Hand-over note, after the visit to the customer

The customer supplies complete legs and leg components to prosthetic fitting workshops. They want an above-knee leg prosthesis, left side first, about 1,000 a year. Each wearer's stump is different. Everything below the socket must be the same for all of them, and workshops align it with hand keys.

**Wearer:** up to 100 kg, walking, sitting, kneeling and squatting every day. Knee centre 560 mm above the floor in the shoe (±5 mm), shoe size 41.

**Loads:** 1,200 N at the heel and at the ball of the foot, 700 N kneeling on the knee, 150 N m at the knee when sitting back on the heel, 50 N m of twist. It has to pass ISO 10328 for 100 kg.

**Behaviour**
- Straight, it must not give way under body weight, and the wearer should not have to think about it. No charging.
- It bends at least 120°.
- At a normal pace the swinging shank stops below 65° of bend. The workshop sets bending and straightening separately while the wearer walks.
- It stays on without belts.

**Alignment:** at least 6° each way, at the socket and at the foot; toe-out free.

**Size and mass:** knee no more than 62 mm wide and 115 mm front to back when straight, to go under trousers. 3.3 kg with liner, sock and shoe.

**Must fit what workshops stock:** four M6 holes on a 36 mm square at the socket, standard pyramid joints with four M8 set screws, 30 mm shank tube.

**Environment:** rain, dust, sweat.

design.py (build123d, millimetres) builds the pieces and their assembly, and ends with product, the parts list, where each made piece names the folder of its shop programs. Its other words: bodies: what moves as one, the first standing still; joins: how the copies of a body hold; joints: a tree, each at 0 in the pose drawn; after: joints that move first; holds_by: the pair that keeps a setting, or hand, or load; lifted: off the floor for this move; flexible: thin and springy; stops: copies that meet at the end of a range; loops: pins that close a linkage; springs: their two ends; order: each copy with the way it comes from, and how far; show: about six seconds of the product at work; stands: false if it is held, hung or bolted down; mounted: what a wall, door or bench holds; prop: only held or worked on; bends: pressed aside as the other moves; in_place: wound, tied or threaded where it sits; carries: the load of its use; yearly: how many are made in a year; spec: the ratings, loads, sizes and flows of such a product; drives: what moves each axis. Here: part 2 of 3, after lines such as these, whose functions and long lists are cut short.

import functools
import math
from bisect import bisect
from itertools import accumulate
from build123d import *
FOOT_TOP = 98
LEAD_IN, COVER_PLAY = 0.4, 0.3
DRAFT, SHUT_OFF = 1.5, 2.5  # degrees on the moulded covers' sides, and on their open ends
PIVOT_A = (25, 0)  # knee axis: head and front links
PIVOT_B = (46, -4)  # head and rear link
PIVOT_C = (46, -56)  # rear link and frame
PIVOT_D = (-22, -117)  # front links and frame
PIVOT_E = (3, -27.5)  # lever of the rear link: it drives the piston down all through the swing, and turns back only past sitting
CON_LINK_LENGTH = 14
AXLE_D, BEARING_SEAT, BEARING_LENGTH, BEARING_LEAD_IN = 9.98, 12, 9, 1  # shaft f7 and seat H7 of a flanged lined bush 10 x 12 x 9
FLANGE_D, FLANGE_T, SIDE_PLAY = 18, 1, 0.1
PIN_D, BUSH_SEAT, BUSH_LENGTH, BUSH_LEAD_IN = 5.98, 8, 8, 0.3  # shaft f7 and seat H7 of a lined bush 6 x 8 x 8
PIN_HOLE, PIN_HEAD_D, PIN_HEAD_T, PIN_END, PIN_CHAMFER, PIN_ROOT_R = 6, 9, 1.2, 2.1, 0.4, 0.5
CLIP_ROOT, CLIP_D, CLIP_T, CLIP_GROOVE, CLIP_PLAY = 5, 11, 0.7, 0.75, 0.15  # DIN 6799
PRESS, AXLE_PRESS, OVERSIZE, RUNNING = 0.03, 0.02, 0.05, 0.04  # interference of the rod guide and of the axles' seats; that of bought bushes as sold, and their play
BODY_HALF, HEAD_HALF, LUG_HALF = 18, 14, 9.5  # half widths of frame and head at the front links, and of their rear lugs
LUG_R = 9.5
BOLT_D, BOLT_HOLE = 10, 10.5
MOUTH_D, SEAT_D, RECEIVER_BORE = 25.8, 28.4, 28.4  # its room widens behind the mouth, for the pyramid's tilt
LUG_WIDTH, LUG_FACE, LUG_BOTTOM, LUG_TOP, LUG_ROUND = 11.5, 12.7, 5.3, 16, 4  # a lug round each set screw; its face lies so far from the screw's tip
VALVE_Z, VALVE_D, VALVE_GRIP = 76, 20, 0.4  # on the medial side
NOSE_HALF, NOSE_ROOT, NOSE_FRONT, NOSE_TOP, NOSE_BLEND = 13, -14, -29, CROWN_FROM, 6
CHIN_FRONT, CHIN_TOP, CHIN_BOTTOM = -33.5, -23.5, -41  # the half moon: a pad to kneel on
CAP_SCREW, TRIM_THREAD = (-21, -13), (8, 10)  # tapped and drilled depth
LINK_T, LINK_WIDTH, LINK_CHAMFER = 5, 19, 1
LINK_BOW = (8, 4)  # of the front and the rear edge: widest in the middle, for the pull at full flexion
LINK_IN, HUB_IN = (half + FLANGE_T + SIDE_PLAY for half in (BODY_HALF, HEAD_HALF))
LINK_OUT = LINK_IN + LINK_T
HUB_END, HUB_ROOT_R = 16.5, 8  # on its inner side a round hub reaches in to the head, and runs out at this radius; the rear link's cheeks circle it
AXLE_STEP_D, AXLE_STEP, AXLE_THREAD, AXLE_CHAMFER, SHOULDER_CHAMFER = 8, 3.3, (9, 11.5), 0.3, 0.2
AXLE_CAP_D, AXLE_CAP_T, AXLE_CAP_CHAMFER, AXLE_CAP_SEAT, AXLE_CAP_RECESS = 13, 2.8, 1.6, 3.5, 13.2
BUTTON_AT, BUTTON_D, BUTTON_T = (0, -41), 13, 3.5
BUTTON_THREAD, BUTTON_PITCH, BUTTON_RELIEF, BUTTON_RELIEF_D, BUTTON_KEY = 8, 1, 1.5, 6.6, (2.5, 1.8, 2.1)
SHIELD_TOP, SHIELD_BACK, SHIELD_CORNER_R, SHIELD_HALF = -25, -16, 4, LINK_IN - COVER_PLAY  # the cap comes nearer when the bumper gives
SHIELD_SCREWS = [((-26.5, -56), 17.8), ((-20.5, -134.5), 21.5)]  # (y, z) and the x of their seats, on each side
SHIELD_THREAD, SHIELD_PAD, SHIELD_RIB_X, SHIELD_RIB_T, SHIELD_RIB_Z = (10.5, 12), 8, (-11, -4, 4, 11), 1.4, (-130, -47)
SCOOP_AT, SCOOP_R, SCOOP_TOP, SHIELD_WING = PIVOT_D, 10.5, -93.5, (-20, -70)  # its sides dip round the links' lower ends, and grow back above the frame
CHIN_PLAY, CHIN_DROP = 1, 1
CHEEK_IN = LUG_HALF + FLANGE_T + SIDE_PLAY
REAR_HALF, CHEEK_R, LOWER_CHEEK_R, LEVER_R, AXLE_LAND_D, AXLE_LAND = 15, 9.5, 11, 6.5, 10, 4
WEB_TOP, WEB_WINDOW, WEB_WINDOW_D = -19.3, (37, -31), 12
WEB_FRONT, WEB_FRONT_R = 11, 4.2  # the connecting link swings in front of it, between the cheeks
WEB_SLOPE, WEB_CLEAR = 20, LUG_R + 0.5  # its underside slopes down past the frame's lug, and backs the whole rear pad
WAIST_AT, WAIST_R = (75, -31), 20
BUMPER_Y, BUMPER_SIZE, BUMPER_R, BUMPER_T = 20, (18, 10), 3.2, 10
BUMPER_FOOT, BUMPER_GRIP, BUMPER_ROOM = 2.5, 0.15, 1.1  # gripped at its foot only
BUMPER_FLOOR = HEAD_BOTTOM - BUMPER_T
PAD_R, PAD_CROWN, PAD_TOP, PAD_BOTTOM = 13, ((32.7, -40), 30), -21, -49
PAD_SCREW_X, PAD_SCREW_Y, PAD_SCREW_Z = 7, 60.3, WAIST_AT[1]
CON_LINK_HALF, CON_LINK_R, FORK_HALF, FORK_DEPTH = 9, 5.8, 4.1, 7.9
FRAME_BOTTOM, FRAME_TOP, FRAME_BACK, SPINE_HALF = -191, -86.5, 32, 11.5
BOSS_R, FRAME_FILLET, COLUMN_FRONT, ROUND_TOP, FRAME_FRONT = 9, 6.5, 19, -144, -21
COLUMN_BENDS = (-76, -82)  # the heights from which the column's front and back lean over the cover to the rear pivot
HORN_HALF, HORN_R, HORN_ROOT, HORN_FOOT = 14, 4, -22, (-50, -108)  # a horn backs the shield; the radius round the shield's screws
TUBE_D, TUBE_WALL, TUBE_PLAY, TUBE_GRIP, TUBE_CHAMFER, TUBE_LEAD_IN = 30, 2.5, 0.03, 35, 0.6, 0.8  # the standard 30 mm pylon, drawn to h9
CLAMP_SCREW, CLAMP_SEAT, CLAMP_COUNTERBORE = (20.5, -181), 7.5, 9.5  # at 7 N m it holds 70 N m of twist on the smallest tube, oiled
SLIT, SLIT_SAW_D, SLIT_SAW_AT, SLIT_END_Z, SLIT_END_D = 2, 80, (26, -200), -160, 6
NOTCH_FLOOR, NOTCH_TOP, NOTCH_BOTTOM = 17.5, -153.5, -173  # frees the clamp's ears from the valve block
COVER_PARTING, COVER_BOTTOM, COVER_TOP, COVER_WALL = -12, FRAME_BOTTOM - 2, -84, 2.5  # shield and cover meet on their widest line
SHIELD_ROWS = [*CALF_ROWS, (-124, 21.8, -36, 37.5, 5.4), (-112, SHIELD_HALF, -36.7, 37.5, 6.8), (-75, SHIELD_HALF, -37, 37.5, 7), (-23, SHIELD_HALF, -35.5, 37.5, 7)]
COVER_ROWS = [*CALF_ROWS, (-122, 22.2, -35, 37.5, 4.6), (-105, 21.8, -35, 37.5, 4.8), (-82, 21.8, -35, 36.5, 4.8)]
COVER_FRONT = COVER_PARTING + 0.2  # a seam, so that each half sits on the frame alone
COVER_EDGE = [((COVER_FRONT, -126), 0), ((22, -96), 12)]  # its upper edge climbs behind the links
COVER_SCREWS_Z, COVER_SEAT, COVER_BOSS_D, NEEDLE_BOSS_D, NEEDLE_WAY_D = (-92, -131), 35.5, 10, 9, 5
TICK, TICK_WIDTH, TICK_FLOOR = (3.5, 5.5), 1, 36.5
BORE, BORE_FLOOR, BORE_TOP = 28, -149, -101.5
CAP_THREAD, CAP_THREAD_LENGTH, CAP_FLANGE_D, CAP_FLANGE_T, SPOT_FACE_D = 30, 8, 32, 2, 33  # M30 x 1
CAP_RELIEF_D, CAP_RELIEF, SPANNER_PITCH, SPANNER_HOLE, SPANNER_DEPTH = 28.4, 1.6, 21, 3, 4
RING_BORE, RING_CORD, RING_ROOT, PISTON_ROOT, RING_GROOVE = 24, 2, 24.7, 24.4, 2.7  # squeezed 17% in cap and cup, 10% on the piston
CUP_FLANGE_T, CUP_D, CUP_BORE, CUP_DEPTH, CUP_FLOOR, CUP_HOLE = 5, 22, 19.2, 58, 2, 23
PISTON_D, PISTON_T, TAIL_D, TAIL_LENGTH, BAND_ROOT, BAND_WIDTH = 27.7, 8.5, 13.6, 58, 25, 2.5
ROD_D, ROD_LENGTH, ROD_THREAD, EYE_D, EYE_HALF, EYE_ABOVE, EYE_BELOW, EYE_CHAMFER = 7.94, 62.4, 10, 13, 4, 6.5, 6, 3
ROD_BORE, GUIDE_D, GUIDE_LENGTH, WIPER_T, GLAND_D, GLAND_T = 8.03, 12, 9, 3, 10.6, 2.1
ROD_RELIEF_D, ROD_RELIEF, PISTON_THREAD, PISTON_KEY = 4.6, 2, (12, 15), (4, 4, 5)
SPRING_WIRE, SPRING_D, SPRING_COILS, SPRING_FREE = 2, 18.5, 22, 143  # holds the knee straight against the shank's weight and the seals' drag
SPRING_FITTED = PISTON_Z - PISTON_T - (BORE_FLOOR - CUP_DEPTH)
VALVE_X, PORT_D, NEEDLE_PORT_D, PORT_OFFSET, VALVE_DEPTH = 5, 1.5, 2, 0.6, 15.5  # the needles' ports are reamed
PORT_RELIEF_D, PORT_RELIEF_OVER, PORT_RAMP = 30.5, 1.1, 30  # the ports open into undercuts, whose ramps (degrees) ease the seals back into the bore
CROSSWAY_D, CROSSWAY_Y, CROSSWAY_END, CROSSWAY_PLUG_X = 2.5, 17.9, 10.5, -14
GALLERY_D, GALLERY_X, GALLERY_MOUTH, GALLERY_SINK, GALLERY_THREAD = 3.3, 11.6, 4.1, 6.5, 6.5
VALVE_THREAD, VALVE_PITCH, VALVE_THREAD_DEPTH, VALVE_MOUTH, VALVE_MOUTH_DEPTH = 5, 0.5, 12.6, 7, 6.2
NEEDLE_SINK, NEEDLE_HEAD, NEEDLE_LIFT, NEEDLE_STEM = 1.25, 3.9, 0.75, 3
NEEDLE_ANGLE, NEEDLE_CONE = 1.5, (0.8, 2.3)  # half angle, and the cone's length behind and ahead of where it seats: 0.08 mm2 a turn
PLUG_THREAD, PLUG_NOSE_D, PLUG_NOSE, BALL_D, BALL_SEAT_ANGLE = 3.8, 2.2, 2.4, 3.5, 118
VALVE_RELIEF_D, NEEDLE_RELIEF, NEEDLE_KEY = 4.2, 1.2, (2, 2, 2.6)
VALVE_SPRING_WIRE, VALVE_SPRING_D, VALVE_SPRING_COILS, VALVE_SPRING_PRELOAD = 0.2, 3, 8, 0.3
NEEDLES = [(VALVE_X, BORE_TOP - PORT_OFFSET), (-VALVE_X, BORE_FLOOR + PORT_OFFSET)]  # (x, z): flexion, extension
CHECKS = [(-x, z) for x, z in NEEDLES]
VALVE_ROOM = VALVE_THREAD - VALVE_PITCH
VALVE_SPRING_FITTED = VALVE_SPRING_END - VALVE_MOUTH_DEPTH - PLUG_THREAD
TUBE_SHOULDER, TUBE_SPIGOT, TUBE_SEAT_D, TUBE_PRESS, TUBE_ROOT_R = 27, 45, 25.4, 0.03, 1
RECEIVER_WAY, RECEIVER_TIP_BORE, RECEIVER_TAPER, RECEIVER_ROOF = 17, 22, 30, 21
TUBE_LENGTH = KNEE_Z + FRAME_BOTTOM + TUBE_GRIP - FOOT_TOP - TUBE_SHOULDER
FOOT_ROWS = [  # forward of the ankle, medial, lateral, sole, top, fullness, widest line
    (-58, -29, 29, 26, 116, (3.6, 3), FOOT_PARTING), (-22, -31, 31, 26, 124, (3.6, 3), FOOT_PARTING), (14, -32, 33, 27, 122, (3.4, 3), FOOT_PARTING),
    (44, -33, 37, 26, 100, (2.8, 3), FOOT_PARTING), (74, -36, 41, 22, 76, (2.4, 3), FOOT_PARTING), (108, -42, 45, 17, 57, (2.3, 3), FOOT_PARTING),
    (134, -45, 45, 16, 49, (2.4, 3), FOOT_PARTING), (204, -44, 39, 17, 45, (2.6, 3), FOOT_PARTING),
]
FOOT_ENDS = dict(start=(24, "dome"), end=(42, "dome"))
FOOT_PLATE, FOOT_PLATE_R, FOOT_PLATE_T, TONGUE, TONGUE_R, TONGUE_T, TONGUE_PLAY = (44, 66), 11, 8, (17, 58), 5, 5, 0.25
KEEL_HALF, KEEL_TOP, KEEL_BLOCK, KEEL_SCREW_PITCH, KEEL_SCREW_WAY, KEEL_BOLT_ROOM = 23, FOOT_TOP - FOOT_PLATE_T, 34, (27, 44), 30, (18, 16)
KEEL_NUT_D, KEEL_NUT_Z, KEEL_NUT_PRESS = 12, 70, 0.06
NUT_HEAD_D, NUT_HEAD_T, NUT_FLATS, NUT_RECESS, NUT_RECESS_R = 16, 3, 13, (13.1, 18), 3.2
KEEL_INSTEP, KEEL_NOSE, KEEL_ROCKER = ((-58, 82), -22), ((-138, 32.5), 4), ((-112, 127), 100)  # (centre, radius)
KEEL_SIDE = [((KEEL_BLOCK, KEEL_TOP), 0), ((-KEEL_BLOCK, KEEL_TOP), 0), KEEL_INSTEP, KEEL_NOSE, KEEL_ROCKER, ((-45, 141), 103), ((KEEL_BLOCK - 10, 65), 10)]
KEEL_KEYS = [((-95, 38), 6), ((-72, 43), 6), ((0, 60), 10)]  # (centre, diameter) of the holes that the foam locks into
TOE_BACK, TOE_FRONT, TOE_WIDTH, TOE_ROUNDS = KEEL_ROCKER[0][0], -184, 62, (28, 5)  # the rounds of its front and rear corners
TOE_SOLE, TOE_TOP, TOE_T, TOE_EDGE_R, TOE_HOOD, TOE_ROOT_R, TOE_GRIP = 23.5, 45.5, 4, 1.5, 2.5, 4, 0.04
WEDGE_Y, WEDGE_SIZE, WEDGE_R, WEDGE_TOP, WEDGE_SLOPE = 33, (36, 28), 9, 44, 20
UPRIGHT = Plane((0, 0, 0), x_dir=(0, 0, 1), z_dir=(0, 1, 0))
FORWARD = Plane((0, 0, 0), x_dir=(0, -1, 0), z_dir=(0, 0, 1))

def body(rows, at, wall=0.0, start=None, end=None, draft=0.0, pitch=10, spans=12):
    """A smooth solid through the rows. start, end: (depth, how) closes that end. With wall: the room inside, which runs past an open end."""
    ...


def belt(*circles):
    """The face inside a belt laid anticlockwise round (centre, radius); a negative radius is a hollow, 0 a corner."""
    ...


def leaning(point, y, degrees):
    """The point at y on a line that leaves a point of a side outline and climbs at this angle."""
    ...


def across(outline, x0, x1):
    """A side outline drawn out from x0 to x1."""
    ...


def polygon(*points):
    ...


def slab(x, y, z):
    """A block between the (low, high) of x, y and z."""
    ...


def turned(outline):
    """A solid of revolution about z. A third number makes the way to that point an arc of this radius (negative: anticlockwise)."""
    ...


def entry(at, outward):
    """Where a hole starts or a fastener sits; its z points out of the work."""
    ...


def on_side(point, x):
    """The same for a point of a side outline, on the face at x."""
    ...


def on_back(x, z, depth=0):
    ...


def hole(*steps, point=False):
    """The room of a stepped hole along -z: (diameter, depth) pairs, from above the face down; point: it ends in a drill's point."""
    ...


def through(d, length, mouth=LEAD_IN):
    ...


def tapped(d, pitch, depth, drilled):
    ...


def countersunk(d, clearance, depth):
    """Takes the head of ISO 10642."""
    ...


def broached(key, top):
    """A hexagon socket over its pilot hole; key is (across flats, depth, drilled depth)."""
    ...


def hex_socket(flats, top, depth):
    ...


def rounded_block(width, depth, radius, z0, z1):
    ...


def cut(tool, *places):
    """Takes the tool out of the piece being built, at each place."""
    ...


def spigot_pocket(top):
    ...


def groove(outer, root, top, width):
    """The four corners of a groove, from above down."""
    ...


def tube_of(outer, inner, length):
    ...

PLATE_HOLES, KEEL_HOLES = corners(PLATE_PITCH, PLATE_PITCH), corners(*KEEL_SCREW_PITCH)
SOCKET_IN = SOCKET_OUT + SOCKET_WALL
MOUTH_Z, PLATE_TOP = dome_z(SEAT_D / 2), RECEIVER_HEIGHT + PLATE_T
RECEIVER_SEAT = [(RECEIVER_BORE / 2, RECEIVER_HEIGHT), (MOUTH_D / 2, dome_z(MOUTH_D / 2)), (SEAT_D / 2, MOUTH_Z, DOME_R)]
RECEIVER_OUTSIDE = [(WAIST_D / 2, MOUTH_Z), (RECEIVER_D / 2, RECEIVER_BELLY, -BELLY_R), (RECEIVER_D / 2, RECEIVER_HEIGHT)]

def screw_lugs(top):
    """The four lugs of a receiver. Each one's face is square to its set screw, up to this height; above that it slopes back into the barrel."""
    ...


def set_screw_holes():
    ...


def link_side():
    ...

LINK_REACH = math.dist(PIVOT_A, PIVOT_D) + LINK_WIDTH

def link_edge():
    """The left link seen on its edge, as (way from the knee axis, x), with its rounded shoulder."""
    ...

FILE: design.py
def hub_relief():
    """The room round the hub, on a link's inner side."""
    hub = LINK_IN - HUB_IN
    return turned([(HUB_END - math.sqrt(hub * (2 * HUB_ROOT_R - hub)), 0), (HUB_END, hub, HUB_ROOT_R), (LINK_REACH, hub), (LINK_REACH, 0)])


def make_left_link():
    """The outer one, on the wearer's left. Its upper end rounds in to the head's crown."""
    seat = hole((AXLE_CAP_RECESS, -LINK_T), (AXLE_CAP_RECESS, 0), (AXLE_STEP_D, 0), (AXLE_STEP_D, AXLE_CAP_SEAT - SHOULDER_CHAMFER), (AXLE_STEP_D + 2 * SHOULDER_CHAMFER, AXLE_CAP_SEAT))
    with BuildPart() as link:
        add(across(link_side(), HUB_IN, LINK_OUT))
        chamfer(link.faces().sort_by(Axis.X)[-1].edges(), LINK_CHAMFER)
        extrude(link_edge(), LINK_WIDTH + LINK_BOW[0], both=True, mode=Mode.INTERSECT)
        cut(hub_relief(), on_side(PIVOT_A, HUB_IN))
        cut(seat, on_side(PIVOT_A, HUB_IN + AXLE_CAP_SEAT), on_side(PIVOT_D, LINK_IN + AXLE_CAP_SEAT))
        cut(hole((BUTTON_THREAD, 0), (BUTTON_THREAD, LINK_T)), on_side(BUTTON_AT, LINK_OUT))
    return link.part


def make_right_link():
    with BuildPart() as link:
        add(mirror(make_left_link(), Plane.YZ, mode=Mode.PRIVATE))
    return link.part


@functools.cache
def cover_skin(way, wall=0.0):
    """The shield's outside (way -1) or the cover's (1), or with wall the room inside. Its draft runs on past the parting."""
    rows = [(z, -half, half, front, back, n, COVER_PARTING - 2 * way) for z, half, front, back, n in (SHIELD_ROWS if way < 0 else COVER_ROWS)]
    return body(rows, UPRIGHT, wall, draft=DRAFT, pitch=5, spans=24)


def cover_floor(way):
    """The flange that closes a half's lower end round the frame."""
    low, high = ((COVER_PARTING, z) for z in (COVER_BOTTOM - 5, COVER_BOTTOM + COVER_WALL - 0.5))
    return across(polygon(low, leaning(low, 60 * way, 0), leaning(high, 60 * way, SHUT_OFF + 0.5), high), -30, 30)


def rib(x, y, z):
    """A block from its free end at y[0] to its root at y[1], with half a degree of draft."""
    grow = abs(y[1] - y[0]) * math.tan(math.radians(0.6))
    ends = [[(a, at, b) for a, b in ((x[0] - g, z[0] - g), (x[1] + g, z[0] - g), (x[1] + g, z[1] + g), (x[0] - g, z[1] + g))] for at, g in zip(y, (0, grow))]
    return Solid.make_loft([Wire.make_polygon(end) for end in ends], ruled=True)


def shield_edge():
    """Its rear edge from the bottom up, as a belt's circles."""
    scoop_front, scoop_bottom = SCOOP_AT[0] - SCOOP_R, (SCOOP_AT[0], SCOOP_AT[1] - SCOOP_R)
    top = leaning((SHIELD_ROWS[-1][2], SHIELD_TOP), SHIELD_BACK - SHIELD_CORNER_R, SHUT_OFF)
    return [((COVER_PARTING, COVER_BOTTOM), 0), (leaning(scoop_bottom, COVER_PARTING, -2 * SHUT_OFF), 0), (SCOOP_AT, -SCOOP_R), ((scoop_front + SCOOP_R, SCOOP_TOP), -SCOOP_R),
            ((SHIELD_WING[0] - SCOOP_R, SHIELD_WING[1]), SCOOP_R), ((top[0], top[1] - SHIELD_CORNER_R), SHIELD_CORNER_R)]


def shield_side():
    return belt((leaning((COVER_PARTING, COVER_BOTTOM), -45, SHUT_OFF), 0), *shield_edge(), (leaning((SHIELD_ROWS[-1][2], SHIELD_TOP), -45, -SHUT_OFF), 0))


def chin_notch():
    """The shield's opening for the half moon; it widens toward the front."""
    with BuildPart() as notch:
        for y, grow in ((SHIELD_BACK + 5, -0.2), (-45, 0.2)):
            with BuildSketch(Plane.XZ.offset(-y)):
                with Locations((0, CHIN_BOTTOM - CHIN_DROP + NOSE_HALF + 25)):
                    SlotCenterToCenter(50, 2 * (NOSE_HALF + CHIN_PLAY + grow), rotation=90)
        loft()
    return notch.part


SHIELD_SEATS = [on_side(at, side * seat) for at, seat in SHIELD_SCREWS for side in (1, -1)]
SHIELD_LANDS = (HORN_HALF, BODY_HALF)


def shield_room():
    """Its inside, less the floor, a pad behind each screw, and four ribs that lie on the frame's horn."""
    pads = [rib(sorted((side * (land + SIDE_PLAY), side * 30)), (y + SHIELD_PAD / 2, -40), (z - SHIELD_PAD / 2, z + SHIELD_PAD / 2)) for ((y, z), _), land in zip(SHIELD_SCREWS, SHIELD_LANDS) for side in (1, -1)]
    ribs = [rib((x - SHIELD_RIB_T / 2, x + SHIELD_RIB_T / 2), (HORN_FRONT, -40), SHIELD_RIB_Z) for x in SHIELD_RIB_X]
    with BuildPart() as room:
        add(cover_skin(-1, COVER_WALL))
        add([*pads, *ribs, cover_floor(-1)], mode=Mode.SUBTRACT)
        add(Solid.extrude(Pos(0, 0, COVER_BOTTOM - 1) * frame_plan(COVER_PLAY), (0, 0, 3 * COVER_WALL)))
        add(across(shield_side(), -30, 30), mode=Mode.INTERSECT)
    return room.part


def make_shield():
    """The whole blue front in one moulding: it flares from between the links into the lower body. It is screwed to the frame, whose horn backs it in deep kneeling."""
    with BuildPart() as shield:
        add(cover_skin(-1))
        add(across(shield_side(), -30, 30), mode=Mode.INTERSECT)
        cut(shield_room())
        cut(chin_notch())
        cut(countersunk(3, 3.4, 4), *SHIELD_SEATS)
    return shield.part


BUTTON_OUTSIDE = [(3, BUTTON_T), (BUTTON_D / 2, 0.8, 5), (BUTTON_D / 2, 0)]
BUTTON_SHANK = [(BUTTON_RELIEF_D / 2, 0), (BUTTON_RELIEF_D / 2, -BUTTON_RELIEF), (BUTTON_THREAD / 2, -BUTTON_RELIEF), (BUTTON_THREAD / 2, 0.8 - LINK_T), (BUTTON_RELIEF_D / 2, 0.1 - LINK_T)]


def make_button():
    """Screws into a link and stands proud of it, to take the knocks when the leg is laid on its side."""
    with BuildPart() as button:
        add(turned([(0, BUTTON_T), *BUTTON_OUTSIDE, *BUTTON_SHANK, (0, BUTTON_SHANK[-1][1])]))
        cut(broached(BUTTON_KEY, BUTTON_T))
    return button.part


def axle_end(shoulder, length):
    """A seat that is pressed into a link, up to the shoulder that the screw draws the link against."""
    r = (AXLE_STEP_D + AXLE_PRESS) / 2
    return [(r - AXLE_CHAMFER, shoulder + length), (r, shoulder + length - AXLE_CHAMFER), (r, shoulder), (AXLE_D / 2, shoulder)]


KNEE_AXLE_END, FRONT_AXLE_END, REAR_AXLE_END = axle_end(HUB_IN, AXLE_STEP), axle_end(LINK_IN, AXLE_STEP), axle_end(CHEEK_IN, REAR_HALF - CHEEK_IN - 0.2)
LAND_R = (AXLE_LAND_D + AXLE_PRESS) / 2
REAR_AXLE_LAND = [(AXLE_D / 2, AXLE_LAND - REAR_HALF + 0.2), (LAND_R, AXLE_LAND - REAR_HALF), (LAND_R, AXLE_CHAMFER - REAR_HALF), (LAND_R - AXLE_CHAMFER, -REAR_HALF)]


def link_axle(end):
    with BuildPart() as axle:
        add(turned([(0, end[0][1]), *end, (AXLE_D / 2, 0), (0, 0)]))
        cut(tapped(4, 0.7, *AXLE_THREAD), Pos(0, 0, end[0][1]))
        mirror(about=Plane.XY)
    return axle.part


def make_knee_axle():
    return link_axle(KNEE_AXLE_END)


def make_front_axle():
    return link_axle(FRONT_AXLE_END)


def make_rear_axle():
    """Its journal passes the first cheek freely. Only its two ends are pressed; cap and screw lock its shoulder to the far cheek."""
    with BuildPart() as axle:
        add(turned([(0, REAR_AXLE_END[0][1]), *REAR_AXLE_END, *REAR_AXLE_LAND, (0, -REAR_HALF)]))
        cut(tapped(4, 0.7, *AXLE_THREAD), Pos(0, 0, REAR_AXLE_END[0][1]))
    return axle.part


def pin_outline(half):
    """From the tip to the head."""
    r, head, tip, back = PIN_D / 2, PIN_HEAD_D / 2, half + PIN_END, -half - PIN_HEAD_T
    return [(r - PIN_CHAMFER, tip), (r, tip - PIN_CHAMFER), *groove(PIN_D, CLIP_ROOT, half + CLIP_PLAY + CLIP_GROOVE, CLIP_GROOVE),
            (r, PIN_ROOT_R - half), (r + PIN_ROOT_R, -half, -PIN_ROOT_R), (head, -half), (head, back + PIN_CHAMFER), (head - PIN_CHAMFER, back)]


def headed_pin(half):
    """Slides in up to its head; an E-clip keeps it there."""
    outline = pin_outline(half)
    with BuildPart() as pin:
        add(turned([(0, outline[0][1]), *outline, (0, outline[-1][1])]))
    return pin.part


def make_lever_pin():
    return headed_pin(REAR_HALF)


def make_rod_pin():
    return headed_pin(CON_LINK_HALF)


def make_axle_cap():
    with BuildPart() as cap:
        Cylinder(AXLE_CAP_D / 2, AXLE_CAP_T, align=(Align.CENTER, Align.CENTER, Align.MAX))
        chamfer(cap.faces().sort_by(Axis.Z)[-1].edges(), AXLE_CAP_CHAMFER)
        cut(countersunk(4, 4.5, AXLE_CAP_T))
    return cap.part


# ---------------------------------------------------------------- rear link
def rear_link_side():
    return belt((PIVOT_C, LOWER_CHEEK_R), (WAIST_AT, -WAIST_R), (PIVOT_B, CHEEK_R), ((PIVOT_B[0] - CHEEK_R - 6, WEB_TOP + 5.5), -5.5), ((WEB_FRONT, WEB_TOP - 4), 4), (PIVOT_E, LEVER_R))


def bumper_room(grow, floor):
    return Pos(0, BUMPER_Y) * rounded_block(*(size + 2 * grow for size in BUMPER_SIZE), BUMPER_R + grow, floor, WEB_TOP)


def con_link_room():
    return Pos(0, WEB_FRONT - 20) * rounded_block(2 * CHEEK_IN, 40, WEB_FRONT_R, PIVOT_C[1], WEB_TOP)


WEB_UNDERSIDE = Pos(0, *PIVOT_C) * Rot(-WEB_SLOPE, 0, 0) * Pos(0, 0, WEB_CLEAR)
PAD_SCREWS = [entry((x, PAD_SCREW_Y, PAD_SCREW_Z), (0, 1, 0)) for x in (PAD_SCREW_X, -PAD_SCREW_X)]
PAD_HOLES, PAD_THREAD = [place * Pos(0, 0, -2.9) for place in PAD_SCREWS], (10, 12)

def make_rear_link():
    """Two cheeks and a web. Its lever works the piston; its web carries the extension bumper, and backs the rear pad."""
    with BuildPart() as link:
        add(across(rear_link_side(), -REAR_HALF, REAR_HALF))
        cut(slab((-CHEEK_IN, CHEEK_IN), (-10, 60), (WEB_TOP, 10)))
        cut(con_link_room())
        cut(slab((-CHEEK_IN, CHEEK_IN), (-60, 20), (-30, 0)), WEB_UNDERSIDE)
        cut(bumper_room(0, BUMPER_FLOOR))
        cut(bumper_room(BUMPER_ROOM, BUMPER_FLOOR + BUMPER_FOOT))
        far = REAR_HALF + CHEEK_IN
        cut(hole((AXLE_LAND_D + 2 * LEAD_IN, 0), (AXLE_LAND_D, LEAD_IN), (AXLE_LAND_D, REAR_HALF), (AXLE_STEP_D + 2 * SHOULDER_CHAMFER, far), (AXLE_STEP_D, far + 0.12),
                 (AXLE_STEP_D, 2 * REAR_HALF - SHOULDER_CHAMFER), (AXLE_STEP_D + 2 * SHOULDER_CHAMFER, 2 * REAR_HALF)), on_side(PIVOT_B, REAR_HALF), on_side(PIVOT_C, REAR_HALF))
        cut(through(PIN_HOLE, 2 * REAR_HALF), on_side(PIVOT_E, REAR_HALF))
        cut(through(WEB_WINDOW_D, 2 * REAR_HALF), on_side(WEB_WINDOW, REAR_HALF))
        cut(tapped(3, 0.5, *PAD_THREAD), *PAD_HOLES)
    return link.part


def pad_blank():
    with BuildPart() as blank:
        add(across(belt((PIVOT_C, PAD_R), PAD_CROWN, (PIVOT_B, CHEEK_R)), -REAR_HALF, REAR_HALF))
        fillet(blank.edges().filter_by(Plane.YZ), 1.5)
        add(slab((-20, 20), (PIVOT_C[0], 70), (PAD_BOTTOM, PAD_TOP)), mode=Mode.INTERSECT)
    return blank.part


def make_rear_pad():
    """A polyurethane buffer, with the rear link's web behind all of it. At full flexion the rim of the socket's floor lands on its full width."""
    with BuildPart() as pad:
        add(pad_blank())
        cut(across(rear_link_side(), -20, 20))
        cut(countersunk(3, 3.4, 8), *PAD_SCREWS)
    return pad.part


def make_bumper():
    """Polyurethane of 55 Shore D. It gives a little at push-off; under a harder blow the rear link meets the head."""
    with BuildPart() as bumper:
        add(rounded_block(*(size + 2 * BUMPER_GRIP for size in BUMPER_SIZE), BUMPER_R + BUMPER_GRIP, 0, BUMPER_T))
        chamfer(bumper.edges().group_by(Axis.Z)[0], LEAD_IN)
    return bumper.part


def make_con_link():
    """Origin at its lower pin: a fork for the rod's eye below, a barrel with two bushes above."""
    with BuildPart() as link:
        add(across(belt(((0, 0), CON_LINK_R), ((0, CON_LINK_LENGTH), CON_LINK_R)), -CON_LINK_HALF, CON_LINK_HALF))
        cut(slab((-FORK_HALF, FORK_HALF), (-10, 10), (-10, FORK_DEPTH)))
        cut(through(PIN_HOLE, 2 * CON_LINK_HALF), on_side((0, 0), CON_LINK_HALF))
        cut(through(BUSH_SEAT, 2 * CON_LINK_HALF, BUSH_LEAD_IN), on_side((0, CON_LINK_LENGTH), CON_LINK_HALF))
    return link.part


# ---------------------------------------------------------------- frame and cover
HORN_AT, CHEST_AT = (at for at, _ in SHIELD_SCREWS)
HORN_FRONT = HORN_AT[0] - HORN_R


def frame_side():
    r = FRAME_FILLET
    below = math.sqrt((HORN_R + r) ** 2 - (FRAME_FRONT - r - CHEST_AT[0]) ** 2) + 0.2
    notch = [((FRAME_BACK, NOTCH_BOTTOM), 0), ((NOTCH_FLOOR + r, NOTCH_BOTTOM + r), -r), ((NOTCH_FLOOR + r, NOTCH_TOP - r), -r), ((FRAME_BACK, NOTCH_TOP), 0)]
    column = [((FRAME_BACK + r, COLUMN_BENDS[1]), -r), (PIVOT_C, LUG_R), ((FRAME_BACK, COLUMN_BENDS[0]), FRAME_BACK - COLUMN_FRONT), ((COLUMN_FRONT - r, FRAME_TOP + r), -r)]
    return belt(((FRAME_FRONT, FRAME_BOTTOM), 0), ((FRAME_BACK, FRAME_BOTTOM), 0), *notch, *column,
                ((HORN_ROOT + r, FRAME_TOP + r), -r), (HORN_AT, HORN_R), ((HORN_FRONT + BOSS_R, PIVOT_D[1]), BOSS_R), (CHEST_AT, HORN_R), ((FRAME_FRONT - r, CHEST_AT[1] - below), -r))


def horn_relief():
    """What is cut away on each side of the horn. Its floor slopes down to the front, clear of the shield's sides."""
    return polygon(HORN_FOOT, (HORN_ROOT + FRAME_FILLET, FRAME_TOP), (0, FRAME_TOP), (0, 0), (HORN_FOOT[0], 0))


def frame_plan(grow=0.0):
    """Round in front, where the tube bears hardest and the wall is thickest, and tapering to the spine that holds the valves."""
    r = BODY_HALF + grow
    return belt(((0, FRAME_FRONT + BODY_HALF), r), ((0, 0), r), ((SPINE_HALF, FRAME_BACK), grow), ((-SPINE_HALF, FRAME_BACK), grow), ((0, 0), r))


def valve_hole(floor_angle, port):
    """Its floor is flat for a needle, and a cone for a ball."""
    floor = VALVE_DEPTH + (VALVE_ROOM - port) / 2 / math.tan(math.radians(floor_angle / 2))
    return hole((VALVE_MOUTH + 2 * LEAD_IN, 0), (VALVE_MOUTH, LEAD_IN), (VALVE_MOUTH, VALVE_MOUTH_DEPTH), (VALVE_THREAD, VALVE_MOUTH_DEPTH), (VALVE_THREAD, VALVE_THREAD_DEPTH),
                (VALVE_ROOM, VALVE_THREAD_DEPTH), (VALVE_ROOM, VALVE_DEPTH), (port, floor), (port, VALVE_DEPTH + 6))


CROSSWAYS = [on_side((CROSSWAY_Y, z), -BODY_HALF) for _, z in NEEDLES]
CROSSWAY_THREAD = BODY_HALF + CROSSWAY_PLUG_X + 5
GALLERY, GALLERY_DEPTH = Pos(GALLERY_X, CROSSWAY_Y, FRAME_TOP - GALLERY_SINK), FRAME_TOP - GALLERY_SINK - BORE_FLOOR + 0.5
TUBE_TOP = FRAME_BOTTOM + TUBE_GRIP
CUP_SEAT = BORE_FLOOR - CUP_FLANGE_T
CAP_CORE_DEPTH = CAP_THREAD_LENGTH + 2


def make_frame():
    """Cylinder, valve block and tube clamp in one piece, with a horn behind the shield."""
    plan = Solid.extrude(Pos(0, 0, FRAME_BOTTOM) * frame_plan(), (0, 0, FRAME_TOP - FRAME_BOTTOM))
    with BuildPart() as frame:
        add(across(frame_side(), -BODY_HALF, BODY_HALF))
        cut(slab((-20, 20), (0, 50), (FRAME_BOTTOM, FRAME_TOP)).cut(plan))
        cut(slab((-20, 20), (-25, 0), (FRAME_BOTTOM, ROUND_TOP)).cut(plan))
        cut(slab((LUG_HALF, 20), (0, 60), (FRAME_TOP, 0)), Location(), Pos(-20 - LUG_HALF, 0, 0))
        cut(across(horn_relief(), HORN_HALF, 20), Location(), Pos(-20 - HORN_HALF, 0, 0))
        cut(tapped(3, 0.5, *SHIELD_THREAD), *[on_side(at, side * land) for (at, _), land in zip(SHIELD_SCREWS, SHIELD_LANDS) for side in (1, -1)])
        cut(through(BEARING_SEAT, 2 * BODY_HALF, BEARING_LEAD_IN), on_side(PIVOT_D, BODY_HALF))
        cut(through(BEARING_SEAT, 2 * LUG_HALF, BEARING_LEAD_IN), on_side(PIVOT_C, LUG_HALF))
        # Cylinder: spot face, M30 x 1, bore with a lead-in for the seals, seat of the spring cup
        core = CAP_THREAD - 1
        cut(hole((SPOT_FACE_D, -10), (SPOT_FACE_D, 0), (CAP_THREAD, 0), (CAP_THREAD, CAP_THREAD_LENGTH), (core, CAP_THREAD_LENGTH), (core, CAP_CORE_DEPTH),
                 (BORE, CAP_CORE_DEPTH + 0.87), (BORE, FRAME_TOP - CUP_SEAT), (CUP_HOLE, FRAME_TOP - CUP_SEAT), (CUP_HOLE, FRAME_TOP - TUBE_TOP + 1)), Pos(0, 0, FRAME_TOP))
        cut(hole((PORT_RELIEF_D, 0), (BORE - 1, (PORT_RELIEF_D - BORE + 1) / 2 / math.tan(math.radians(PORT_RAMP)))), *[Pos(0, 0, z + PORT_RELIEF_OVER) for _, z in NEEDLES])
        # Tube clamp: two ears under the notch, and a slit that ends in a hole at the top of the seat
        bore = TUBE_D + TUBE_PLAY
        cut(hole((bore + 2 * TUBE_LEAD_IN, 0), (bore, TUBE_LEAD_IN), (bore, TUBE_GRIP)), entry((0, 0, FRAME_BOTTOM), (0, 0, -1)))
        cut(across(belt((SLIT_SAW_AT, SLIT_SAW_D / 2), ((SLIT_SAW_AT[0], FRAME_BOTTOM - 30), SLIT_SAW_D / 2)), -SLIT / 2, SLIT / 2))
        cut(hole((SLIT_END_D, 0), (SLIT_END_D, FRAME_BACK)), on_back(0, SLIT_END_Z))
        cut(hole((CLAMP_COUNTERBORE, -15), (CLAMP_COUNTERBORE, 0), (5.5, 0), (5.5, CLAMP_SEAT), (5, CLAMP_SEAT), (5, 25)), on_side(CLAMP_SCREW, CLAMP_SEAT))
        # Each chamber has a needle and a ball; a crossway joins their rooms to the gallery
        cut(valve_hole(180, NEEDLE_PORT_D), *[on_back(*at) for at in NEEDLES])
        cut(valve_hole(BALL_SEAT_ANGLE, PORT_D), *[on_back(*at) for at in CHECKS])
        cut(tapped(3, 3 - CROSSWAY_D, CROSSWAY_THREAD, BODY_HALF + CROSSWAY_END), *CROSSWAYS)
        cut(hole((GALLERY_MOUTH, -GALLERY_SINK), (GALLERY_MOUTH, 0), point=True), GALLERY)
        cut(tapped(4, 4 - GALLERY_D, GALLERY_THREAD, GALLERY_DEPTH), GALLERY)
        cut(tapped(3, 0.5, *TRIM_THREAD), *[on_back(0, z) for z in COVER_SCREWS_Z])
    return frame.part


def cover_edge():
    """Its front edge from the top down, as a belt's circles."""
    return [*COVER_EDGE[::-1], ((COVER_FRONT, COVER_BOTTOM), 0)]


def cover_side():
    top = (COVER_EDGE[-1][0][0], COVER_TOP)
    return belt((leaning(top, 45, -SHUT_OFF), 0), *cover_edge(), (leaning((COVER_FRONT, COVER_BOTTOM), 45, SHUT_OFF), 0))


def cover_room():
    """Its inside, less the floor and the bosses that stand on the frame's back."""
    bosses = [on_back(x, z) * hole((d + 0.4, -10), (d, 0)) for (x, z), d in (*((at, NEEDLE_BOSS_D) for at in NEEDLES), *(((0, z), COVER_BOSS_D) for z in COVER_SCREWS_Z))]
    r = BODY_HALF + COVER_PLAY
    way_in = belt(((r + 0.3, -20), 0), ((0, 0), r), ((SPINE_HALF, FRAME_BACK), COVER_PLAY), ((-SPINE_HALF, FRAME_BACK), COVER_PLAY), ((0, 0), r), ((-r - 0.3, -20), 0))
    with BuildPart() as room:
        add(cover_skin(1, COVER_WALL))
        add([*bosses, cover_floor(1)], mode=Mode.SUBTRACT)
        add(Solid.extrude(Pos(0, 0, COVER_BOTTOM - 1) * way_in, (0, 0, 3 * COVER_WALL)))
        add(across(cover_side(), -30, 30), mode=Mode.INTERSECT)
    return room.part


def cover_openings():
    """Seats of its screws, ways for the needles' key, and the ticks that the needles are set by."""
    seats = [on_back(0, z, FRAME_BACK - COVER_SEAT) * hole((6.6, -8), (6.4, 0), (3.5, 0), (3.4, COVER_SEAT - FRAME_BACK)) for z in COVER_SCREWS_Z]
    ways = [on_back(*at) * hole((NEEDLE_WAY_D + 0.2, -10), (NEEDLE_WAY_D, 0)) for at in NEEDLES]
    ticks = [on_back(*at) * Rot(0, 0, turn) * slab(TICK, (-TICK_WIDTH / 2, TICK_WIDTH / 2), (TICK_FLOOR - FRAME_BACK, 10)) for at in NEEDLES for turn in range(0, 360, 60)]
    return [*seats, *ways, *ticks]


CLAMP_WAY = on_side(CLAMP_SCREW, CLAMP_SEAT)


def make_cover():
    """The rear half of the blue lower body. Its bosses stop the needles from coming out."""
    with BuildPart() as cover:
        add(cover_skin(1))
        add(across(cover_side(), -30, 30), mode=Mode.INTERSECT)
        cut(cover_room())
        add(cover_openings(), mode=Mode.SUBTRACT)
        cut(hole((CLAMP_COUNTERBORE, -20), (CLAMP_COUNTERBORE, 0)), CLAMP_WAY)
    return cover.part


# ---------------------------------------------------------------- air cylinder
SPIGOT_D = BORE - 0.1
CAP_LENGTH, CAP_GROOVE_TOP = FRAME_TOP - BORE_TOP, -CAP_CORE_DEPTH - 1.2
CAP_OUTSIDE = [(CAP_FLANGE_D / 2 - 0.4, CAP_FLANGE_T), (CAP_FLANGE_D / 2, CAP_FLANGE_T - 0.4), (CAP_FLANGE_D / 2, 0), *groove(CAP_THREAD, CAP_RELIEF_D, 0, CAP_RELIEF)[1:],
               (CAP_THREAD / 2, -6.2), (SPIGOT_D / 2, -7.25), *groove(SPIGOT_D, RING_ROOT, CAP_GROOVE_TOP, RING_GROOVE), (SPIGOT_D / 2, 0.3 - CAP_LENGTH), (SPIGOT_D / 2 - 0.3, -CAP_LENGTH)]
SPANNER_HOLES = [Pos(x * SPANNER_PITCH / 2, 0, CAP_FLANGE_T) for x in (1, -1)]
GUIDE_BOTTOM = CAP_FLANGE_T - WIPER_T - GUIDE_LENGTH
CAP_INSIDE = [(GUIDE_D / 2 + 0.3, CAP_FLANGE_T), (GUIDE_D / 2, CAP_FLANGE_T - 0.3), (GUIDE_D / 2, GUIDE_BOTTOM), (GLAND_D / 2, GUIDE_BOTTOM),
              (GLAND_D / 2, GUIDE_BOTTOM - GLAND_T), (4.1, GUIDE_BOTTOM - GLAND_T), (4.1, -CAP_LENGTH)]


def make_cylinder_cap():
    """Origin under its flange. The rod's guide closes the gland of its seal."""
    with BuildPart() as cap:
        add(turned([*CAP_OUTSIDE, *CAP_INSIDE[::-1]]))
        cut(hole((SPANNER_HOLE, 0), (SPANNER_HOLE, SPANNER_DEPTH), point=True), *SPANNER_HOLES)
    return cap.part


def make_rod_guide():
    with BuildPart() as guide:
        add(tube_of(GUIDE_D + PRESS, ROD_BORE, GUIDE_LENGTH))
        chamfer(guide.edges().filter_by(GeomType.CIRCLE).sort_by(SortBy.RADIUS)[2:], 0.3)
    return guide.part


PISTON_RING_TOP, PISTON_BAND_TOP = -1, -4.9
PISTON_OUTSIDE = [(PISTON_D / 2 - 0.3, 0), (PISTON_D / 2, -0.3), *groove(PISTON_D, PISTON_ROOT, PISTON_RING_TOP, RING_GROOVE), *groove(PISTON_D, BAND_ROOT, PISTON_BAND_TOP, BAND_WIDTH + 0.1),
                  (PISTON_D / 2, 0.3 - PISTON_T), (PISTON_D / 2 - 0.3, -PISTON_T), (TAIL_D / 2, -PISTON_T), (TAIL_D / 2, 1 - PISTON_T - TAIL_LENGTH), (TAIL_D / 2 - 1, -PISTON_T - TAIL_LENGTH)]


def make_piston():
    """Its tail guides the spring, fills the cup's dead room, and takes the key that tightens it on the rod."""
    with BuildPart() as piston:
        add(turned([(0, 0), *PISTON_OUTSIDE, (0, PISTON_OUTSIDE[-1][1])]))
        cut(tapped(6, 1, *PISTON_THREAD))
        cut(broached(PISTON_KEY, 0), entry((0, 0, -PISTON_T - TAIL_LENGTH), (0, 0, -1)))
    return piston.part


ROD_EYE = [(EYE_D / 2 - EYE_CHAMFER, EYE_ABOVE), (EYE_D / 2, EYE_ABOVE - EYE_CHAMFER), (EYE_D / 2, 1 - EYE_BELOW), (EYE_D / 2 - 1, -EYE_BELOW)]
ROD_END = [(ROD_D / 2, 0.8 - ROD_LENGTH), (ROD_D / 2 - 0.3, -ROD_LENGTH), *groove(6, ROD_RELIEF_D, -ROD_LENGTH, ROD_RELIEF)[1:], (3, 0.7 - ROD_LENGTH - ROD_THREAD), (2.3, -ROD_LENGTH - ROD_THREAD)]


def make_piston_rod():
    """Origin in its eye."""
    with BuildPart() as rod:
        add(turned([(0, EYE_ABOVE), *ROD_EYE, (ROD_D / 2, -EYE_BELOW), *ROD_END, (0, ROD_END[-1][1])]))
        cut(slab((EYE_HALF, 10), (-10, 10), (-10, 10)), Location(), Rot(0, 0, 180))
        cut(through(BUSH_SEAT, 2 * EYE_HALF, BUSH_LEAD_IN), on_side((0, 0), EYE_HALF))
    return rod.part


CUP_GROOVE_TOP = -1.15
CUP_OUTSIDE = [(SPIGOT_D / 2 - 0.2, 0), (SPIGOT_D / 2, -0.2), *groove(SPIGOT_D, RING_ROOT, CUP_GROOVE_TOP, RING_GROOVE), (SPIGOT_D / 2, 0.3 - CUP_FLANGE_T), (SPIGOT_D / 2 - 0.3, -CUP_FLANGE_T),
               (CUP_D / 2, -CUP_FLANGE_T), (CUP_D / 2, 1 - CUP_DEPTH - CUP_FLOOR), (CUP_D / 2 - 1, -CUP_DEPTH - CUP_FLOOR)]


def make_spring_cup():
    """The cylinder's floor. It hangs into the tube, and spring and air press it on its seat."""
    with BuildPart() as cup:
        add(turned([(0, 0), *CUP_OUTSIDE, (0, CUP_OUTSIDE[-1][1])]))
        cut(hole((CUP_BORE + 2 * LEAD_IN, 0), (CUP_BORE, LEAD_IN), (CUP_BORE, CUP_DEPTH)))
    return cup.part


def make_extension_spring():
    with BuildPart() as spring:
        add(tube_of(SPRING_D, SPRING_D - 2 * SPRING_WIRE, SPRING_FITTED))
    return spring.part


def needle_cone(behind):
    """The point of its outline that lies so far behind the ring on which it seats."""
    return NEEDLE_PORT_D / 2 + behind * math.tan(math.radians(NEEDLE_ANGLE)), NEEDLE_SINK + NEEDLE_LIFT - VALVE_DEPTH + behind


NEEDLE_D, NEEDLE_ROOT, NEEDLE_GROOVE_TOP, NEEDLE_GROOVE = VALVE_MOUTH - 0.1, 4.6, -1, 2
VALVE_HEAD = [(NEEDLE_D / 2 - 0.3, 0), (NEEDLE_D / 2, -0.3), *groove(NEEDLE_D, NEEDLE_ROOT, NEEDLE_GROOVE_TOP, NEEDLE_GROOVE), (NEEDLE_D / 2, -NEEDLE_HEAD),
              *groove(VALVE_THREAD, VALVE_RELIEF_D, -NEEDLE_HEAD, NEEDLE_RELIEF)[1:]]
CONE_ROOT, CONE_TIP = needle_cone(NEEDLE_CONE[0]), needle_cone(-NEEDLE_CONE[1])
NEEDLE_OUTSIDE = [*VALVE_HEAD, (VALVE_THREAD / 2, -10), (2.1, -10.4), (NEEDLE_STEM / 2, -10.4), (NEEDLE_STEM / 2, CONE_ROOT[1] + 0.5), CONE_ROOT,
                  needle_cone(0.2 - NEEDLE_CONE[1]), (CONE_TIP[0] - 0.2, CONE_TIP[1])]


def make_needle():
    """Its fine cone stays in the port over all four turns: shut, 0.12 mm2 as set, 0.32 against the cover. Its head bottoms before the cone can wedge, and its O-ring holds the setting."""
    with BuildPart() as needle:
        add(turned([(0, 0), *NEEDLE_OUTSIDE, (0, NEEDLE_OUTSIDE[-1][1])]))
        cut(broached(NEEDLE_KEY, 0))
    return needle.part


PLUG_SINK, PLUG_END = VALVE_MOUTH_DEPTH - NEEDLE_HEAD, -NEEDLE_HEAD - PLUG_THREAD
PLUG_OUTSIDE = [*VALVE_HEAD, (VALVE_THREAD / 2, PLUG_END + 0.4), (2.1, PLUG_END), (PLUG_NOSE_D / 2, PLUG_END), (PLUG_NOSE_D / 2, PLUG_END - PLUG_NOSE + 0.2), (PLUG_NOSE_D / 2 - 0.2, PLUG_END - PLUG_NOSE)]


def make_valve_plug():
    """Shuts the ball's room with an O-ring, and unscrews for cleaning. Its nose guides the spring and limits the ball's lift."""
    with BuildPart() as plug:
        add(turned([(0, 0), *PLUG_OUTSIDE, (0, PLUG_OUTSIDE[-1][1])]))
        cut(broached(NEEDLE_KEY, 0))
    return plug.part


def make_valve_spring():
    with BuildPart() as spring:
        add(tube_of(VALVE_SPRING_D, VALVE_SPRING_D - 2 * VALVE_SPRING_WIRE, VALVE_SPRING_FITTED))
    return spring.part


# ---------------------------------------------------------------- tube and foot
TUBE_BORE = TUBE_D - 2 * TUBE_WALL
TUBE_INSIDE = [(TUBE_SEAT_D / 2 + TUBE_ROOT_R, 0), (TUBE_SEAT_D / 2, TUBE_ROOT_R), (TUBE_SEAT_D / 2, TUBE_SPIGOT + 1), (TUBE_BORE / 2, TUBE_SPIGOT + 3)]


def make_tube():
    """Drawn 7075, without a hole: 108 MPa of bending at push-off, and a plastic moment of 810 N m."""
    with BuildPart() as tube:
        add(turned([*TUBE_INSIDE[::-1], (TUBE_D / 2, 0), (TUBE_D / 2, TUBE_LENGTH - TUBE_CHAMFER), (TUBE_D / 2 - TUBE_CHAMFER, TUBE_LENGTH), (TUBE_BORE / 2, TUBE_LENGTH)]))
    return tube.part


TUBE_SPIGOT_R, RECEIVER_TIP = (TUBE_SEAT_D + TUBE_PRESS) / 2, TUBE_SHOULDER + TUBE_SPIGOT
RECEIVER_SPIGOT = [(TUBE_D / 2, TUBE_SHOULDER), (TUBE_SPIGOT_R + TUBE_ROOT_R, TUBE_SHOULDER), (TUBE_SPIGOT_R, TUBE_SHOULDER + TUBE_ROOT_R, TUBE_ROOT_R),
                   (TUBE_SPIGOT_R, RECEIVER_TIP - 2), (TUBE_SPIGOT_R - 0.5, RECEIVER_TIP)]
RECEIVER_INSIDE = [(RECEIVER_TIP_BORE / 2, RECEIVER_TIP), (RECEIVER_WAY / 2, RECEIVER_TIP - RECEIVER_TAPER)]


def make_tube_receiver():
    """An investment casting; origin at the base of the pyramid that it receives. Its spigot is thick and rounded at the root, and is lightly pressed into the tube and bonded, so that it cannot fret."""
    with BuildPart() as receiver:
        add(turned([(0, MOUTH_Z), *RECEIVER_OUTSIDE, *RECEIVER_SPIGOT, (0, RECEIVER_TIP)]))
        add(screw_lugs(LUG_TOP))
        cut(turned([(0, RECEIVER_TIP), *RECEIVER_INSIDE, (RECEIVER_WAY / 2, TUBE_SHOULDER), (MOUTH_D / 2, RECEIVER_ROOF), (RECEIVER_BORE / 2, RECEIVER_ROOF), *RECEIVER_SEAT, (0, MOUTH_Z)]))
        set_screw_holes()
    return receiver.part


KEEL_NUTS = [(way * KEEL_SCREW_PITCH[1] / 2, KEEL_NUT_Z) for way in (1, -1)]
KEEL_NUT_PLACES = [Location(Plane((0, *at), x_dir=(0, 1, 0), z_dir=(1, 0, 0))) for at in KEEL_NUTS]


def keel_blank():
    keys = [on_side(at, KEEL_HALF) * hole((d, 0), (d, 2 * KEEL_HALF)) for at, d in KEEL_KEYS]
    return across(belt(*KEEL_SIDE), -KEEL_HALF, KEEL_HALF).cut(*keys)


def nut_recesses():
    return [place * rounded_block(*NUT_RECESS, NUT_RECESS_R, KEEL_HALF - NUT_HEAD_T, KEEL_HALF) for place in KEEL_NUT_PLACES]


def tongue_pocket():
    return rounded_block(TONGUE[0] + TONGUE_PLAY, TONGUE[1] + TONGUE_PLAY, TONGUE_R - 0.5, KEEL_TOP - TONGUE_T - 0.5, KEEL_TOP + 1)


def make_keel():
    """A block under the ankle, and a blade that ends in a rocker at the toe break and springs at push-off: 1200 N at its tip bends it to 20 MPa."""
    room_d, room_depth = KEEL_BOLT_ROOM
    with BuildPart() as keel:
        add(keel_blank())
        cut(tongue_pocket())
        cut(hole((room_d, 0), (room_d, room_depth)), Pos(0, 0, KEEL_TOP))
        cut(hole((6.6, 0), (6.6, KEEL_SCREW_WAY), point=True), *[Pos(*at, KEEL_TOP) for at in KEEL_HOLES])
        cut(hole((KEEL_NUT_D, 0), (KEEL_NUT_D, 2 * KEEL_HALF)), *[on_side(at, KEEL_HALF) for at in KEEL_NUTS])
        add(nut_recesses(), mode=Mode.SUBTRACT)
    return keel.part


KEEL_NUT_THREADS = [entry((0, KEEL_NUT_D / 2, way * KEEL_SCREW_PITCH[0] / 2), (0, 1, 0)) for way in (1, -1)]


NUT_R = (KEEL_NUT_D + KEEL_NUT_PRESS) / 2
NUT_OUTSIDE = [(NUT_R - LEAD_IN, -KEEL_HALF), (NUT_R, 1.5 - KEEL_HALF), (NUT_R, KEEL_HALF - NUT_HEAD_T), (NUT_HEAD_D / 2, KEEL_HALF - NUT_HEAD_T),
               (NUT_HEAD_D / 2, KEEL_HALF - LEAD_IN), (NUT_HEAD_D / 2 - LEAD_IN, KEEL_HALF)]


def make_keel_nut():
    """A barrel nut that is pressed across the keel and spreads the pull of two screws. Its head stops it under their holes, and the head's flats keep its threads upright."""
    with BuildPart() as nut:
        add(turned([(0, -KEEL_HALF), *NUT_OUTSIDE, (0, KEEL_HALF)]))
        cut(slab((NUT_FLATS / 2, 10), (-10, 10), (0, KEEL_HALF)), Location(), Rot(0, 0, 180))
        cut(hole((6, -1), (6, KEEL_NUT_D + 1)), *KEEL_NUT_THREADS)
    return nut.part

TOE_MIDDLE = TOE_SOLE + TOE_T / 2


def toe_blank():
    """A flat sole from the keel's rocker out into the toes, and a hood round the keel's nose."""
    instep, ((y, z), r) = ((at, radius + TOE_HOOD) for at, radius in (KEEL_INSTEP, KEEL_NOSE))
    root = (y - r - TOE_ROOT_R - 0.2, TOE_SOLE + TOE_T + TOE_ROOT_R - 0.2)
    side = belt(((root[0] - 20, TOE_SOLE), 0), ((0, TOE_SOLE - 10), 0), ((0, KEEL_TOP), 0), instep, ((y, z), r), (root, -TOE_ROOT_R))
    with BuildPart() as hood:
        add(across(side, -KEEL_HALF - TOE_HOOD, KEEL_HALF + TOE_HOOD))
        fillet(hood.edges().filter_by(Plane.YZ).filter_by(lambda edge: edge.center().Z > TOE_SOLE and edge.center().Y < -1), TOE_EDGE_R)
        add(slab((-30, 30), (TOE_FRONT, TOE_BACK), (TOE_MIDDLE, TOE_TOP)), mode=Mode.INTERSECT)
    with BuildPart() as blank:
        with BuildSketch(Plane.XY.offset(TOE_SOLE)) as plan:
            with Locations((0, (TOE_FRONT + TOE_BACK) / 2)):
                Rectangle(TOE_WIDTH, TOE_BACK - TOE_FRONT)
            for end, radius in zip((0, -1), TOE_ROUNDS):
                fillet(plan.vertices().group_by(Axis.Y)[end], radius)
        extrude(amount=TOE_T)
        fillet(blank.edges().filter_by(Plane.XY), TOE_EDGE_R)
        add(hood.part)
    return blank.part


def make_toe_pad():
    """Solid polyurethane, to which the foam bonds. It caps the keel's nose and edges, spreads push-off over the ball of the foot (0.35 MPa), and is the belt that the toes bend on."""
    nose = belt(((0, KEEL_TOP), 0), *((at, radius - TOE_GRIP) for at, radius in (KEEL_INSTEP, KEEL_NOSE, KEEL_ROCKER)), ((0, TOE_TOP), 0))
    with BuildPart() as pad:
        add(toe_blank())
        cut(across(nose, TOE_GRIP - KEEL_HALF, KEEL_HALF - TOE_GRIP))
    return pad.part


def make_foot_plate():
    """The pyramid is bolted to it, metal on metal. Four screws clamp it on the keel, and its tongue keys it against twist."""
    with BuildPart() as plate:
        add(rounded_block(*FOOT_PLATE, FOOT_PLATE_R, KEEL_TOP, FOOT_TOP))
        add(rounded_block(*TONGUE, TONGUE_R, KEEL_TOP - TONGUE_T, KEEL_TOP))
        chamfer(plate.edges().group_by(Axis.Z)[0], LEAD_IN)
        cut(spigot_pocket(FOOT_TOP))
        cut(hole((BOLT_HOLE, 0), (BOLT_HOLE, FOOT_PLATE_T + TONGUE_T)), Pos(0, 0, FOOT_TOP))
        cut(countersunk(6, 6.6, FOOT_PLATE_T), *[Pos(*at, FOOT_TOP) for at in KEEL_HOLES])
    return plate.part


@functools.cache
def foot_skin(grow=0.0):
    """The foot's outside, cut flat at the ankle."""
    return body(FOOT_ROWS, FORWARD, -grow, draft=1.5, **FOOT_ENDS) & slab((-80, 80), (-250, 100), (0, FOOT_TOP + grow))


def wedge_room():
    """The pocket under the heel, with draft; it deepens toward the back."""
    with BuildPart() as room:
        for z, shrink in ((15, 0), (60, 5)):
            with BuildSketch(Plane((0, WEDGE_Y, z))):
                RectangleRounded(WEDGE_SIZE[0] - shrink, WEDGE_SIZE[1] - shrink, WEDGE_R - shrink / 2)
        loft()
        split(bisect_by=Plane((0, WEDGE_Y, WEDGE_TOP)).rotated((WEDGE_SLOPE, 0, 0)), keep=Keep.BOTTOM)
    return room.part


def plate_room():
    """The recess over the keel, with draft."""
    with BuildPart() as room:
        for z, gap in ((KEEL_TOP, 0.3), (FOOT_TOP + 2, 0.6)):
            with BuildSketch(Plane.XY.offset(z)):
                RectangleRounded(*(size + 2 * gap for size in FOOT_PLATE), FOOT_PLATE_R + gap)
        loft()
    return room.part


def make_foot_body():
    with BuildPart() as foot:
        add(foot_skin())
        cut(keel_blank())
        cut(toe_blank())
        cut(wedge_room())
        cut(plate_room())
    return foot.part


def make_heel_wedge():
    with BuildPart() as wedge:
        add(wedge_room())
        add(foot_skin(), mode=Mode.INTERSECT)
    return wedge.part


# ---------------------------------------------------------------- bought pieces
def screw(d, length, head, key, key_top, key_depth):
    """A shank along -z under the given head's outline, with a hexagon socket."""
    tip = min(0.12 * d, 0.6)
    with BuildPart() as piece:
        add(turned([(0, head[0][1]), *head, (d / 2, tip - length), (d / 2 - tip, -length), (0, -length)]))
        cut(hex_socket(key, key_top, key_depth))
    return piece.part


def countersunk_screw(d, length):
    return screw(d, length, [(1.12 * d, 0), (d / 2, -0.62 * d)], {3: 2, 4: 2.5, 6: 4}[d], 0, 0.44 * d)


def cap_screw(d, length):
    head = {5: 4.25, 10: 8}[d]
    return screw(d, length, [(head - 0.08 * d, d), (head, 0.9 * d), (head, 0), (d / 2, 0)], 0.8 * d, d, 0.55 * d)


def button_screw(d, length):
    return screw(d, length, [(0.43 * d, 0.55 * d), (0.95 * d, 0.08 * d, d), (0.95 * d, 0), (d / 2, 0)], 2 * d / 3, 0.55 * d, 0.37 * d)


def set_screw(d, length):
    return screw(d, length, [(d / 2, 0)], d / 2, 0, 0.39 * length)


def e_clip():
    with BuildPart() as clip:
        add(tube_of(CLIP_D, CLIP_ROOT, CLIP_T))
        cut(slab((0, CLIP_D), (-0.41 * CLIP_ROOT, 0.41 * CLIP_ROOT), (0, CLIP_T)))
    return clip.part


def flanged_bush():
    """Origin under its flange, which takes the side load."""
    inner, outer, end = (AXLE_D + RUNNING) / 2, (BEARING_SEAT + OVERSIZE) / 2, FLANGE_T - BEARING_LENGTH
    return turned([(inner, FLANGE_T), (FLANGE_D / 2, FLANGE_T), (FLANGE_D / 2, 0), (outer, 0), (outer, end + 0.6), (outer - 0.2, end), (inner, end)])


def o_ring(bore, cord):
    return Solid.make_torus((bore + cord) / 2, cord / 2)


def make_guide_band():
    with BuildPart() as band:
        add(tube_of(BORE - 0.06, BAND_ROOT, BAND_WIDTH))
        cut(slab((0, BORE), (-0.6, 0.6), (0, BAND_WIDTH)))
    return band.part


def make_suction_valve():
    """Its silicone seat is pushed through both layers, and seals in the inner one."""
    r = (VALVE_D + VALVE_GRIP) / 2
    return turned([(0, 5), (4, 5), (5, 4), (5, 2.5), (r + 2, 2.5), (r + 3, 1.5), (r + 3, 0), (r, 0), (r, -SOCKET_IN), (0, -SOCKET_IN)])
